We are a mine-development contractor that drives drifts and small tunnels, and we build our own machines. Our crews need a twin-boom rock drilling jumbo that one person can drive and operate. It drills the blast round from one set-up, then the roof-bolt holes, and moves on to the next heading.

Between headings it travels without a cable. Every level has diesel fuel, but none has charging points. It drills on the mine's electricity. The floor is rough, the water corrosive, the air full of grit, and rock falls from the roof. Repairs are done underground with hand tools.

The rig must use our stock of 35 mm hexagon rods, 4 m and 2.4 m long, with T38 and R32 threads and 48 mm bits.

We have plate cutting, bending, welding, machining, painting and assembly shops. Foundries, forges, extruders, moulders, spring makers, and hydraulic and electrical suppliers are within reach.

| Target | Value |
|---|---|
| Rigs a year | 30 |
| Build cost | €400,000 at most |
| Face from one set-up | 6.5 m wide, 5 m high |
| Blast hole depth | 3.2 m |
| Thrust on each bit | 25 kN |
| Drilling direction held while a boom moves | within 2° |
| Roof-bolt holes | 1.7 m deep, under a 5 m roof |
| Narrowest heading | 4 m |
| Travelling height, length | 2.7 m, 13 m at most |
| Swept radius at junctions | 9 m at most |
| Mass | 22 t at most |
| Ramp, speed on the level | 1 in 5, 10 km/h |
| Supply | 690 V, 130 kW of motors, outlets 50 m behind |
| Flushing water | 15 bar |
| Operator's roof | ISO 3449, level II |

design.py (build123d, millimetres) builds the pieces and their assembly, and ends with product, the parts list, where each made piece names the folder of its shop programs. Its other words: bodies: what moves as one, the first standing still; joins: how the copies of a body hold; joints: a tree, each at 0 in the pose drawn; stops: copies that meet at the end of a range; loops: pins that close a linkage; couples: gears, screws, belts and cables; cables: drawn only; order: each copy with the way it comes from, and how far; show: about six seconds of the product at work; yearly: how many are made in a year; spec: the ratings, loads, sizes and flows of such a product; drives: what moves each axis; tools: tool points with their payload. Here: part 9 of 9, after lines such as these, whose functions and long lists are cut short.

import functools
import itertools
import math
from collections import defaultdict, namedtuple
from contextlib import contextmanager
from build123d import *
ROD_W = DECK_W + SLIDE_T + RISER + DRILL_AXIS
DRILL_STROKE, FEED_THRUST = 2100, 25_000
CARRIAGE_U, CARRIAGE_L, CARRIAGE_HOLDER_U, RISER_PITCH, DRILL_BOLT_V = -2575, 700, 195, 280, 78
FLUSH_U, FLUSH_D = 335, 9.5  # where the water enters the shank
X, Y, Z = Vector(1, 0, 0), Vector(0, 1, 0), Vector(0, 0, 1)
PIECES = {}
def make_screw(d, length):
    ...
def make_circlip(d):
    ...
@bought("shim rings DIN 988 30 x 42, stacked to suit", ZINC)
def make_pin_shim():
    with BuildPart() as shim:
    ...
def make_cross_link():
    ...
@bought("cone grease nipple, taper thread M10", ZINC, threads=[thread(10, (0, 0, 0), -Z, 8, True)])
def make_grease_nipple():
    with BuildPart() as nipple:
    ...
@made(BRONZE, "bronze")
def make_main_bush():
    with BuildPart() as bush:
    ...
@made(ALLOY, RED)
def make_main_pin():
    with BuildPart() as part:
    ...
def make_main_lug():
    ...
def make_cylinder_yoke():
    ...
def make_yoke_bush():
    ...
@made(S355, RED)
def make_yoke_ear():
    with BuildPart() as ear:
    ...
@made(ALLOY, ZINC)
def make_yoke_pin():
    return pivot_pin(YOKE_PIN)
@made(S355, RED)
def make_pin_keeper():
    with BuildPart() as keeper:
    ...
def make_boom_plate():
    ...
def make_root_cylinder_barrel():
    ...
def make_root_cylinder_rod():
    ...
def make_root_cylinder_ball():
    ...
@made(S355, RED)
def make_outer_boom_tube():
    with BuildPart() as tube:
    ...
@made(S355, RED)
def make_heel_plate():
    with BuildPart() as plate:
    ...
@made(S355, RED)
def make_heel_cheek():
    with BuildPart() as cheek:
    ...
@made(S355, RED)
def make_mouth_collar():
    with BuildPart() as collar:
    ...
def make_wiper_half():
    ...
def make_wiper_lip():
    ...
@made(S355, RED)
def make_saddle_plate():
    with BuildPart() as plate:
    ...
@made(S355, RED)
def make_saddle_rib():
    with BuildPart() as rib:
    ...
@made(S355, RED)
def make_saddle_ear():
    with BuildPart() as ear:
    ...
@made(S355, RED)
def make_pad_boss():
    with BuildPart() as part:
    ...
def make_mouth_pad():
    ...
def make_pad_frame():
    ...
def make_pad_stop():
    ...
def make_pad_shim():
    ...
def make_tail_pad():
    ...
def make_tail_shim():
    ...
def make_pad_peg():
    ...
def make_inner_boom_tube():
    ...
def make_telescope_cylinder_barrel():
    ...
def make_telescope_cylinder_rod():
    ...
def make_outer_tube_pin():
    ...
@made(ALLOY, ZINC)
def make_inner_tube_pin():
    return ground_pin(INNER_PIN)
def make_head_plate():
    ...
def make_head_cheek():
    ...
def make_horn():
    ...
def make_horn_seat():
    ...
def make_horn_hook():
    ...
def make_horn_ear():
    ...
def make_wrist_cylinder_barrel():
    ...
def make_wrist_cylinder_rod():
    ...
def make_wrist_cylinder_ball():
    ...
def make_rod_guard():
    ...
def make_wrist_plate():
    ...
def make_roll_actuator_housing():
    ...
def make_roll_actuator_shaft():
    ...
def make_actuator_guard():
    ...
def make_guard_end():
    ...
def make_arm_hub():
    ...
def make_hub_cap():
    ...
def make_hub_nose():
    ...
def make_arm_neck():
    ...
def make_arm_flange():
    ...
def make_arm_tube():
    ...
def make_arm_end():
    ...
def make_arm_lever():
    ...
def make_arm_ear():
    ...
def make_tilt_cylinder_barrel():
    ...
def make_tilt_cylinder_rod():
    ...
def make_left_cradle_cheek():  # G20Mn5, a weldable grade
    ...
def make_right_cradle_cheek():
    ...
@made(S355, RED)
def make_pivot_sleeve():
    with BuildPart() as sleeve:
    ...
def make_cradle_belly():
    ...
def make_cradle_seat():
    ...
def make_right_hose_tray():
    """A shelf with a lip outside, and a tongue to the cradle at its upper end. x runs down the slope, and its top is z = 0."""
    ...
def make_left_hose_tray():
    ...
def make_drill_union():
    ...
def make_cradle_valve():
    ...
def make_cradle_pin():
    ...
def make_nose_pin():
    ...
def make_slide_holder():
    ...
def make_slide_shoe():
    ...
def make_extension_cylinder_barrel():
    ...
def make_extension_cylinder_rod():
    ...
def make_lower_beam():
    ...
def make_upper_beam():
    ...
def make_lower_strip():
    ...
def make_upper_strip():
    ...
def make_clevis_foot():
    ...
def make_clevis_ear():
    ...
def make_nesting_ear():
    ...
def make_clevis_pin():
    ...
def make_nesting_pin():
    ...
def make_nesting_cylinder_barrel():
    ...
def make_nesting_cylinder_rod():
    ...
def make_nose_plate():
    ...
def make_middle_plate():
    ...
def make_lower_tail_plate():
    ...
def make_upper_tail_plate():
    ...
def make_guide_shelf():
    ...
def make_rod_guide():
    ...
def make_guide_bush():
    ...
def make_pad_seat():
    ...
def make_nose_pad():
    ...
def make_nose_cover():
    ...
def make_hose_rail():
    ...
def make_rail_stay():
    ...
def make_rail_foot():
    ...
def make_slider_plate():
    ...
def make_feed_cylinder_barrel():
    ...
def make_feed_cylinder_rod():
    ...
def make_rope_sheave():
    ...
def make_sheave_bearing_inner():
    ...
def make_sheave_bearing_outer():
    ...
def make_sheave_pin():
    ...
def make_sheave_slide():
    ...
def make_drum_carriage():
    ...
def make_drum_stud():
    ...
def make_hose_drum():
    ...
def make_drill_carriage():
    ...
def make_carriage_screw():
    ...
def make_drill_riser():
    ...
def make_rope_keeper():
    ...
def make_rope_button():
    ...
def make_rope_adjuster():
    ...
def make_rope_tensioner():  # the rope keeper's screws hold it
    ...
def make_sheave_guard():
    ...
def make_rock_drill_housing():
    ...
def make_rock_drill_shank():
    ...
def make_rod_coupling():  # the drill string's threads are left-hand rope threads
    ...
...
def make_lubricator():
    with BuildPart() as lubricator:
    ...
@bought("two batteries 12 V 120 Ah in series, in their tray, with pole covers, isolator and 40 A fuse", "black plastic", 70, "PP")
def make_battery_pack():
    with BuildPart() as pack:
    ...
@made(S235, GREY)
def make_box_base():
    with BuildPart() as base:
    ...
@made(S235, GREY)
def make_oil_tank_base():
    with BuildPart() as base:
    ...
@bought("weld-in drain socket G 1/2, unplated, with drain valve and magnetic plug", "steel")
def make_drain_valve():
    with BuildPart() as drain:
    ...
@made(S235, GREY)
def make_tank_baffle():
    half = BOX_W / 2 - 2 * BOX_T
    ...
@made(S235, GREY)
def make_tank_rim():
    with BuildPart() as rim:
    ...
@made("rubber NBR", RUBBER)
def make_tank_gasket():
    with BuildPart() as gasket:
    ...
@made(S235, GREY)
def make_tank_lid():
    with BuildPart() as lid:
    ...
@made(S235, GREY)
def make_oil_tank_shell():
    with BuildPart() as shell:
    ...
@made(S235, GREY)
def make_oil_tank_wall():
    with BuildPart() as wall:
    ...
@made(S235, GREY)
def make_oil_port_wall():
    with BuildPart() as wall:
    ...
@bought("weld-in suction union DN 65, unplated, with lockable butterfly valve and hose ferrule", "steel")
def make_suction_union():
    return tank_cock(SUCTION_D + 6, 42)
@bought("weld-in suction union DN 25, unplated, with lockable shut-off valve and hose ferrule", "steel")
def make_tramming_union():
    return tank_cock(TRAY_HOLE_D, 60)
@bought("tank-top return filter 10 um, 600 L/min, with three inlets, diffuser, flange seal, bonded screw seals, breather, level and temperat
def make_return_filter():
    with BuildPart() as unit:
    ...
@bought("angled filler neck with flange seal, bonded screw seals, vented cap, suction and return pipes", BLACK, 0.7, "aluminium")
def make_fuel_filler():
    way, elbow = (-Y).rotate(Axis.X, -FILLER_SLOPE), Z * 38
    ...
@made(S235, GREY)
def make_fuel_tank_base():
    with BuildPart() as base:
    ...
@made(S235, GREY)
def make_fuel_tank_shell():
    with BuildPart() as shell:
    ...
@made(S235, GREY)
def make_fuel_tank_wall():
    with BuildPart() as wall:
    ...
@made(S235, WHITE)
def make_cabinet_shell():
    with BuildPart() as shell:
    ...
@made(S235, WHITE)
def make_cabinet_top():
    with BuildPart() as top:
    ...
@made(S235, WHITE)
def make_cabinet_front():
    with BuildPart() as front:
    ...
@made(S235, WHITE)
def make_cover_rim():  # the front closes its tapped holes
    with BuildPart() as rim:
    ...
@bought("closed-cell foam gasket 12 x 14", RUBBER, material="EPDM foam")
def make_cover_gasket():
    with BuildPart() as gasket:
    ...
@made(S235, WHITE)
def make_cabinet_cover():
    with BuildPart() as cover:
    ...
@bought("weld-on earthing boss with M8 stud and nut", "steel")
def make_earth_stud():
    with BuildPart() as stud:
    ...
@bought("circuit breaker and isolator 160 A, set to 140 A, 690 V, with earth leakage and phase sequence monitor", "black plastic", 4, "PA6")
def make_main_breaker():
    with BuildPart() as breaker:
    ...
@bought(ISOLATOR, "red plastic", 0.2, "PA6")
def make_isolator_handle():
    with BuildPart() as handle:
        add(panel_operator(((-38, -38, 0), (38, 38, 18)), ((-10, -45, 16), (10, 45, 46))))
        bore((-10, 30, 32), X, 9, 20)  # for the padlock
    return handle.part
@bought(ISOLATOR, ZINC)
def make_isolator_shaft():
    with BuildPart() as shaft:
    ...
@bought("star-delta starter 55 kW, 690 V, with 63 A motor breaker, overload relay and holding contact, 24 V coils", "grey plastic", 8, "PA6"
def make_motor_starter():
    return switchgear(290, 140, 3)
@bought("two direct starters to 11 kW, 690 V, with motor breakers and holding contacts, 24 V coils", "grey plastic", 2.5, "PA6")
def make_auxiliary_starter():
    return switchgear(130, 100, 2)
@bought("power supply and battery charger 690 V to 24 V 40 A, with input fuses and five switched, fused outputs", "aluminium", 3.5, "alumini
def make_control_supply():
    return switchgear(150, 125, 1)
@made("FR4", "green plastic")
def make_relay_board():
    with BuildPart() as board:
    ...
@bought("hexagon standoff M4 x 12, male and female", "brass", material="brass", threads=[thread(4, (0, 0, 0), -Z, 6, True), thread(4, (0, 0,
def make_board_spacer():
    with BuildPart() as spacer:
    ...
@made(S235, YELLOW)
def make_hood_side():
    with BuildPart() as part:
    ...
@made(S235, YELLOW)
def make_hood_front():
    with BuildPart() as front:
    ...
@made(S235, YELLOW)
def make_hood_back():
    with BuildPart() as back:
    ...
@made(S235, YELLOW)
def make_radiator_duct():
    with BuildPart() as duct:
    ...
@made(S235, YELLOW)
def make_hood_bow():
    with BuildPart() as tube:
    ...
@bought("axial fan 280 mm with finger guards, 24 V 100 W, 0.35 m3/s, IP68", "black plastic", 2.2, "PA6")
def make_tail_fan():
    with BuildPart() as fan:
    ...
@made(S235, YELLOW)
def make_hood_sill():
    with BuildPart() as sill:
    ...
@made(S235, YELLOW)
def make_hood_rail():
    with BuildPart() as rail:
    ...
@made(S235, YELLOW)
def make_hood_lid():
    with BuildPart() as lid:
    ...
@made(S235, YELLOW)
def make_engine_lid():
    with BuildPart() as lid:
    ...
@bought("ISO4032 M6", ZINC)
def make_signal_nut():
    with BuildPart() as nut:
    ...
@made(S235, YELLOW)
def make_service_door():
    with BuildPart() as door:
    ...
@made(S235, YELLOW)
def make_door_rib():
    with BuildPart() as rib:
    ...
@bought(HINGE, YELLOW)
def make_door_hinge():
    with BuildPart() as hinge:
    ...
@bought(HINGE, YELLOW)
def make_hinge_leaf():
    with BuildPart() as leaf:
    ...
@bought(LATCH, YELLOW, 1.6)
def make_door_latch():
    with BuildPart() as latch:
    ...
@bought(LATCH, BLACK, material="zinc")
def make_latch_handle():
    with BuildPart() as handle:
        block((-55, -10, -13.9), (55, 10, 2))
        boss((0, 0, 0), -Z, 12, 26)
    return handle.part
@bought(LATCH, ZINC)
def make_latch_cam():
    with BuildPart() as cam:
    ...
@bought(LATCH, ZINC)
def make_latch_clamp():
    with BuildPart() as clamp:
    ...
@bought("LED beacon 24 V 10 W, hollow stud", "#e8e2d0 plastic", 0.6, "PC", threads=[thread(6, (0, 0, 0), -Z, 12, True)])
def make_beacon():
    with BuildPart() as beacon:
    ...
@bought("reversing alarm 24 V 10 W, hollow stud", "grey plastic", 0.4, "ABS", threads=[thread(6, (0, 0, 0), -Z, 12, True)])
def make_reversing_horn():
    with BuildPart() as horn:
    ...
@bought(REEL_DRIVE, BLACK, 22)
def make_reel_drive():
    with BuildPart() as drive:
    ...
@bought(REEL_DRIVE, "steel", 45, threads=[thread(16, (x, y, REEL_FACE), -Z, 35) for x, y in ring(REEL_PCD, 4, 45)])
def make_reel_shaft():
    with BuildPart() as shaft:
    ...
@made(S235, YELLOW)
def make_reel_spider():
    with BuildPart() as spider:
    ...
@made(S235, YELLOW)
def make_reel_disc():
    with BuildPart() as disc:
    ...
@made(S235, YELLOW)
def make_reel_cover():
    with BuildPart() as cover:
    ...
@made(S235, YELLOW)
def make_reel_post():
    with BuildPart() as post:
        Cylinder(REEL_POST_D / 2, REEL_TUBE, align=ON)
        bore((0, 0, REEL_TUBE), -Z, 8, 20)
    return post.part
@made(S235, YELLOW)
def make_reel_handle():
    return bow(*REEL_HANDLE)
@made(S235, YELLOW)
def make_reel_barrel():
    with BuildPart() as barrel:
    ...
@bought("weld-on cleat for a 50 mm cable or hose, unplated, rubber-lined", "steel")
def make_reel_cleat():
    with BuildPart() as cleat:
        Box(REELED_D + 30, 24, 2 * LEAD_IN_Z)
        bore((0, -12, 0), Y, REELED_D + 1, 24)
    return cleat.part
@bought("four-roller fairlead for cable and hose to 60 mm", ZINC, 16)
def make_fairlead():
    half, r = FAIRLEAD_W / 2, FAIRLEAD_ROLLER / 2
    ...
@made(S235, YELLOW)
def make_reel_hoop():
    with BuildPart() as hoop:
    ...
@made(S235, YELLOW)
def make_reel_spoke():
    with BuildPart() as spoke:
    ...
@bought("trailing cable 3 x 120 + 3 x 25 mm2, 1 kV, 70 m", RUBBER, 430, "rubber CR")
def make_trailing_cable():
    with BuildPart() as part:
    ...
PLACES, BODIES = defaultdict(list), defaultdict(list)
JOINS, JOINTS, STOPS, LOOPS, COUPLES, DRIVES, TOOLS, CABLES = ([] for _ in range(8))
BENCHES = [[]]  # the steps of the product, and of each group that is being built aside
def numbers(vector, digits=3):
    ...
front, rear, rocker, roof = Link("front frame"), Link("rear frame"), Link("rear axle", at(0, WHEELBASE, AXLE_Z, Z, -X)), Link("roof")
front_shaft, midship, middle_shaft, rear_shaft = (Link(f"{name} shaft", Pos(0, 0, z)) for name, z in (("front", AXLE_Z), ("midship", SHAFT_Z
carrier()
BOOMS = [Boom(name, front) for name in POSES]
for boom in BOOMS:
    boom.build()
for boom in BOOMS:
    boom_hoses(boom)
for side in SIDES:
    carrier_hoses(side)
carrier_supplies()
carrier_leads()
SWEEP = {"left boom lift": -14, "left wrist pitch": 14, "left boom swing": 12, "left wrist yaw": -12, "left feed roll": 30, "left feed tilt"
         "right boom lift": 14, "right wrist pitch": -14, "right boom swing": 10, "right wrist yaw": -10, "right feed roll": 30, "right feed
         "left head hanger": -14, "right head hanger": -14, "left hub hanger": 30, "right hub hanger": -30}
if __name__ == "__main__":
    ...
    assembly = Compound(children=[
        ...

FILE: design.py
        *[place * make_inner_boom_tube() for place in PLACES["Inner boom tube"]],  # Inner boom tube
        *[place * make_head_plate() for place in PLACES["Head plate"]],  # Head plate
        *[place * make_horn() for place in PLACES["Horn"]],  # Horn
        *[place * make_horn_seat() for place in PLACES["Horn seat"]],  # Horn seat
        *[place * make_head_cheek() for place in PLACES["Head cheek"]],  # Head cheek
        *[place * make_horn_ear() for place in PLACES["Horn ear"]],  # Horn ear
        *[place * make_horn_hook() for place in PLACES["Horn hook"]],  # Horn hook
        *[place * make_hose_eye() for place in PLACES["Hose eye"]],  # Hose eye
        *[place * make_pad_stop() for place in PLACES["Pad stop"]],  # Pad stop
        *[place * make_pad_frame() for place in PLACES["Pad frame"]],  # Pad frame
        *[place * make_mouth_pad() for place in PLACES["Mouth pad"]],  # Mouth pad
        *[place * make_pad_shim() for place in PLACES["Pad shim"]],  # Pad shim
        *[place * make_pad_peg() for place in PLACES["Pad peg"]],  # Pad peg
        *[place * make_tail_shim() for place in PLACES["Tail shim"]],  # Tail shim
        *[place * make_tail_pad() for place in PLACES["Tail pad"]],  # Tail pad
        *[place * make_telescope_cylinder_barrel() for place in PLACES["Telescope cylinder barrel"]],  # Telescope cylinder barrel
        *[place * make_telescope_cylinder_rod() for place in PLACES["Telescope cylinder rod"]],  # Telescope cylinder rod
        *[place * make_outer_tube_pin() for place in PLACES["Outer tube pin"]],  # Outer tube pin
        *[place * make_screw(12, 35) for place in PLACES["Screw M12x35"]],  # Screw M12x35
        *[place * make_wiper_lip() for place in PLACES["Wiper lip"]],  # Wiper lip
        *[place * make_wiper_half() for place in PLACES["Wiper half"]],  # Wiper half
        *[place * make_cross_link() for place in PLACES["Cross link"]],  # Cross link
        *[place * make_root_cylinder_barrel() for place in PLACES["Root cylinder barrel"]],  # Root cylinder barrel
        *[place * make_root_cylinder_rod() for place in PLACES["Root cylinder rod"]],  # Root cylinder rod
        *[place * make_root_cylinder_ball() for place in PLACES["Root cylinder ball"]],  # Root cylinder ball
        *[place * make_cylinder_yoke() for place in PLACES["Cylinder yoke"]],  # Cylinder yoke
        *[place * make_yoke_bush() for place in PLACES["Yoke bush"]],  # Yoke bush
        *[place * make_boom_plate() for place in PLACES["Boom plate"]],  # Boom plate
        *[place * make_main_lug() for place in PLACES["Main lug"]],  # Main lug
        *[place * make_wrist_cylinder_barrel() for place in PLACES["Wrist cylinder barrel"]],  # Wrist cylinder barrel
        *[place * make_wrist_cylinder_rod() for place in PLACES["Wrist cylinder rod"]],  # Wrist cylinder rod
        *[place * make_wrist_cylinder_ball() for place in PLACES["Wrist cylinder ball"]],  # Wrist cylinder ball
        *[place * make_wrist_plate() for place in PLACES["Wrist plate"]],  # Wrist plate
        *[place * make_rod_guard() for place in PLACES["Rod guard"]],  # Rod guard
        *[place * make_roll_actuator_housing() for place in PLACES["Roll actuator housing"]],  # Roll actuator housing
        *[place * make_roll_actuator_shaft() for place in PLACES["Roll actuator shaft"]],  # Roll actuator shaft
        *[place * make_screw(16, 55) for place in PLACES["Screw M16x55"]],  # Screw M16x55
        *[place * make_actuator_guard() for place in PLACES["Actuator guard"]],  # Actuator guard
        *[place * make_guard_end() for place in PLACES["Guard end"]],  # Guard end
        *[place * make_arm_hub() for place in PLACES["Arm hub"]],  # Arm hub
        *[place * make_arm_neck() for place in PLACES["Arm neck"]],  # Arm neck
        *[place * make_arm_flange() for place in PLACES["Arm flange"]],  # Arm flange
        *[place * make_arm_tube() for place in PLACES["Arm tube"]],  # Arm tube
        *[place * make_arm_lever() for place in PLACES["Arm lever"]],  # Arm lever
        *[place * make_arm_ear() for place in PLACES["Arm ear"]],  # Arm ear
        *[place * make_arm_end() for place in PLACES["Arm end"]],  # Arm end
        *[place * make_hub_cap() for place in PLACES["Hub cap"]],  # Hub cap
        *[place * make_hub_nose() for place in PLACES["Hub nose"]],  # Hub nose
        *[place * make_screw(16, 50) for place in PLACES["Screw M16x50"]],  # Screw M16x50
        *[place * make_left_cradle_cheek() for place in PLACES["Left cradle cheek"]],  # Left cradle cheek
        *[place * make_right_cradle_cheek() for place in PLACES["Right cradle cheek"]],  # Right cradle cheek
        *[place * make_cradle_belly() for place in PLACES["Cradle belly"]],  # Cradle belly
        *[place * make_cradle_seat() for place in PLACES["Cradle seat"]],  # Cradle seat
        *[place * make_left_hose_tray() for place in PLACES["Left hose tray"]],  # Left hose tray
        *[place * make_right_hose_tray() for place in PLACES["Right hose tray"]],  # Right hose tray
        *[place * make_drill_union() for place in PLACES["Drill union"]],  # Drill union
        *[place * make_cradle_valve() for place in PLACES["Cradle valve"]],  # Cradle valve
        *[place * make_tilt_cylinder_barrel() for place in PLACES["Tilt cylinder barrel"]],  # Tilt cylinder barrel
        *[place * make_tilt_cylinder_rod() for place in PLACES["Tilt cylinder rod"]],  # Tilt cylinder rod
        *[place * make_cradle_pin() for place in PLACES["Cradle pin"]],  # Cradle pin
        *[place * make_lower_beam() for place in PLACES["Lower beam"]],  # Lower beam
        *[place * make_lower_strip() for place in PLACES["Lower strip"]],  # Lower strip
        *[place * make_clevis_foot() for place in PLACES["Clevis foot"]],  # Clevis foot
        *[place * make_clevis_ear() for place in PLACES["Clevis ear"]],  # Clevis ear
        *[place * make_screw(10, 35) for place in PLACES["Screw M10x35"]],  # Screw M10x35
        *[place * make_upper_beam() for place in PLACES["Upper beam"]],  # Upper beam
        *[place * make_upper_strip() for place in PLACES["Upper strip"]],  # Upper strip
        *[place * make_slider_plate() for place in PLACES["Slider plate"]],  # Slider plate
        *[place * make_nesting_ear() for place in PLACES["Nesting ear"]],  # Nesting ear
        *[place * make_feed_cylinder_rod() for place in PLACES["Feed cylinder rod"]],  # Feed cylinder rod
        *[place * make_feed_cylinder_barrel() for place in PLACES["Feed cylinder barrel"]],  # Feed cylinder barrel
        *[place * make_rope_sheave() for place in PLACES["Rope sheave"]],  # Rope sheave
        *[place * make_sheave_bearing_inner() for place in PLACES["Sheave bearing inner"]],  # Sheave bearing inner
        *[place * make_sheave_bearing_outer() for place in PLACES["Sheave bearing outer"]],  # Sheave bearing outer
        *[place * make_sheave_pin() for place in PLACES["Sheave pin"]],  # Sheave pin
        *[place * make_circlip(40) for place in PLACES["Circlip 40"]],  # Circlip 40
        *[place * make_upper_tail_plate() for place in PLACES["Upper tail plate"]],  # Upper tail plate
        *[place * make_screw(12, 50) for place in PLACES["Screw M12x50"]],  # Screw M12x50
        *[place * make_sheave_slide() for place in PLACES["Sheave slide"]],  # Sheave slide
        *[place * make_drum_carriage() for place in PLACES["Drum carriage"]],  # Drum carriage
        *[place * make_drum_stud() for place in PLACES["Drum stud"]],  # Drum stud
        *[place * make_sheave_guard() for place in PLACES["Sheave guard"]],  # Sheave guard
        *[place * make_slide_holder() for place in PLACES["Slide holder"]],  # Slide holder
        *[place * make_slide_shoe() for place in PLACES["Slide shoe"]],  # Slide shoe
        *[place * make_screw(12, 45) for place in PLACES["Screw M12x45"]],  # Screw M12x45
        *[place * make_hose_drum() for place in PLACES["Hose drum"]],  # Hose drum
        *[place * make_drill_carriage() for place in PLACES["Drill carriage"]],  # Drill carriage
        *[place * make_drill_riser() for place in PLACES["Drill riser"]],  # Drill riser
        *[place * make_carriage_screw() for place in PLACES["Carriage screw"]],  # Carriage screw
        *[place * make_rope_keeper() for place in PLACES["Rope keeper"]],  # Rope keeper
        *[place * make_rope_tensioner() for place in PLACES["Rope tensioner"]],  # Rope tensioner
        *[place * make_rope_button() for place in PLACES["Rope button"]],  # Rope button
        *[place * make_rock_drill_housing() for place in PLACES["Rock drill housing"]],  # Rock drill housing
        *[place * make_rock_drill_shank() for place in PLACES["Rock drill shank"]],  # Rock drill shank
        *[place * make_middle_plate() for place in PLACES["Middle plate"]],  # Middle plate
        *[place * make_guide_shelf() for place in PLACES["Guide shelf"]],  # Guide shelf
        *[place * make_rod_guide() for place in PLACES["Rod guide"]],  # Rod guide
        *[place * make_guide_bush() for place in PLACES["Guide bush"]],  # Guide bush
        *[place * make_circlip(70) for place in PLACES["Circlip 70"]],  # Circlip 70
        *[place * make_rope_adjuster() for place in PLACES["Rope adjuster"]],  # Rope adjuster
        *[place * make_nesting_cylinder_barrel() for place in PLACES["Nesting cylinder barrel"]],  # Nesting cylinder barrel
        *[place * make_nesting_cylinder_rod() for place in PLACES["Nesting cylinder rod"]],  # Nesting cylinder rod
        *[place * make_nesting_pin() for place in PLACES["Nesting pin"]],  # Nesting pin
        *[place * make_lower_tail_plate() for place in PLACES["Lower tail plate"]],  # Lower tail plate
        *[place * make_hose_bracket() for place in PLACES["Hose bracket"]],  # Hose bracket
        *[place * make_hose_loop() for place in PLACES["Hose loop"]],  # Hose loop
        *[place * make_bracket_web() for place in PLACES["Bracket web"]],  # Bracket web
        *[place * make_screw(12, 55) for place in PLACES["Screw M12x55"]],  # Screw M12x55
        *[place * make_hose_rail() for place in PLACES["Hose rail"]],  # Hose rail
        *[place * make_rail_stay() for place in PLACES["Rail stay"]],  # Rail stay
        *[place * make_rail_foot() for place in PLACES["Rail foot"]],  # Rail foot
        *[place * make_nose_plate() for place in PLACES["Nose plate"]],  # Nose plate
        *[place * make_pad_seat() for place in PLACES["Pad seat"]],  # Pad seat
        *[place * make_nose_cover() for place in PLACES["Nose cover"]],  # Nose cover
        *[place * make_screw(12, 65) for place in PLACES["Screw M12x65"]],  # Screw M12x65
        *[place * make_nose_pad() for place in PLACES["Nose pad"]],  # Nose pad
        *[place * make_rod_coupling() for place in PLACES["Rod coupling"]],  # Rod coupling
        *[place * make_drill_rod() for place in PLACES["Drill rod"]],  # Drill rod
        *[place * make_button_bit() for place in PLACES["Button bit"]],  # Button bit
        *[place * make_extension_cylinder_barrel() for place in PLACES["Extension cylinder barrel"]],  # Extension cylinder barrel
        *[place * make_extension_cylinder_rod() for place in PLACES["Extension cylinder rod"]],  # Extension cylinder rod
        *[place * make_clevis_pin() for place in PLACES["Clevis pin"]],  # Clevis pin
        *[place * make_nose_pin() for place in PLACES["Nose pin"]],  # Nose pin
        *[place * make_hose_hanger() for place in PLACES["Hose hanger"]],  # Hose hanger
        *[place * make_screw(10, 16) for place in PLACES["Screw M10x16"]],  # Screw M10x16
        *[place * make_short_chain() for place in PLACES["Short chain"]],  # Short chain
        *[place * make_hanger_nut() for place in PLACES["Hanger nut"]],  # Hanger nut
        *[place * make_chain_screw() for place in PLACES["Chain screw"]],  # Chain screw
        *[place * make_long_chain() for place in PLACES["Long chain"]],  # Long chain
        *[place * make_middle_chain() for place in PLACES["Middle chain"]],  # Middle chain
    ])

product = {
    "name": "Twin-boom face drilling jumbo",
    "yearly": 30,

    "pieces": PIECES,
    "bodies": BODIES,
    "joins": JOINS,
    "joints": JOINTS,
    "stops": STOPS,
    "loops": LOOPS,
    "couples": COUPLES,
    "drives": DRIVES,
    "tools": TOOLS,
    # 690 V, 3 phases, 136 A: trailing cable (148 A when fully wound), slip rings in the left reel, 3 x 50 + 25 mm2 to the breaker, which is set to 140 A
    #   and is worked and padlocked by the handle on the cover. From it two star-delta starters feed the 55 kW power packs (57 A each, 7 x 16 mm2),
    #   and two direct starters the compressor and the water booster (9 and 12 A, 4 x 4 mm2).
    # 24 V, 40 A: control supply and charger, backed by the two batteries (40 A fuse; 70 mm2 to the diesel's starter). Its three fused outputs feed
    #   the front lamps, the roof lamps, and tail lamps, beacon and horn (6, 12 and 4 A, 2 x 2.5 mm2), a fourth the relay board (5 A, 2 x 1.5 mm2).
    # Stop chain: the stops at the side, console and tail lie in series with both relays of the board, which the reset button pulls in and which then
    #   hold themselves. Their contacts, in series, feed the jack valves (1.3 A), the key switch with the diesel's run solenoid and the brake valve (1 A),
    #   and, through the oil level and temperature switch, the starters' coils (1 A). Each starter has its start and stop button on the console and
    #   holds itself, so nothing starts again when a stop is released or the supply returns. The reel's end switch opens the forward gear's solenoid.
    # Oil: each power pack serves one boom, 225 bar to percussion and 210 bar to rotation, feed and the lever valves of the boom's cylinders.
    #   The diesel's pump feeds the tramming valve block: steering first, then the brake accumulator, then the jack valves (jacks, roof, reels) and both
    #   boom valve banks. Steering, brake and jack valves each have a return hose to the block, and that one through the radiator to the tank's filter;
    #   the booms' oil goes back through the drill valve blocks and the water cooler.
    #   Each thrust limiter senses both root cylinders, both wrist cylinders and the roll actuator, and vents the reducing valves of feed and feed extension before they give way.
    # Stability: the dump valves of the boom valve banks (2 x 0.8 A) are fed from the jack valves' lead through both wheel load switches. When a front wheel
    #   carries under 12 kN the booms stop and the stability button sounds; held down, it lets them be drawn back. The jacks' pressure switch bridges it.
    # The two tail fans (24 V, 4.2 A each, 2 x 1.5 mm2) have a fifth fused output, and run through the auxiliary contacts of the motor starters.
    # Earth: the supply's earth cores end on a stud in the cabinet; leads of their own bond its cover, the rear frame and the front frame.
    "cables": CABLES,
    "order": BENCHES[0],
    "show": [
        {"move": SWEEP, "seconds": 1.5},
        {"move": dict.fromkeys(SWEEP, 0), "seconds": 1.5},
        {"move": {"left boom extension": 300, "right boom extension": 600, "left feed extension": 600, "right feed extension": 500}, "seconds": 1},
        {"move": {"left drill travel": DRILL_STROKE, "right drill travel": DRILL_STROKE, "left rod rotation": 720, "right rod rotation": 720}, "seconds": 1.5, "steady": True},
        {"move": {"left feed telescope": 1400, "right feed telescope": 1400, "left rod rotation": 1200, "right rod rotation": 1200}, "seconds": 1, "steady": True},
        {"move": {"left feed telescope": 0, "right feed telescope": 0, "left drill travel": 0, "right drill travel": 0}, "seconds": 1},
    ],
    "spec": {"grams": 20_000_000,
             "volts": 690, "watts": 130_000,
             "flows": [{"of": "water", "bar": 15, "in": numbers(boom.rod.point(CARRIAGE_U + FLUSH_U, 0, ROD_W)), "out": numbers(boom.rod.point(*Vector(boom.tip) - X * 10)), "bore": 6} for boom in BOOMS],
             # The cylinders hold the full thrust over most of the face; in a far corner the thrust limiter cuts it to 14 kN, and the drill needs about 12.
             "loads": [{"on": boom.bit, "newtons": FEED_THRUST, "way": numbers(boom.rod.way(-X)), "at": numbers(boom.rod.point(*boom.tip))} for boom in BOOMS]},
}
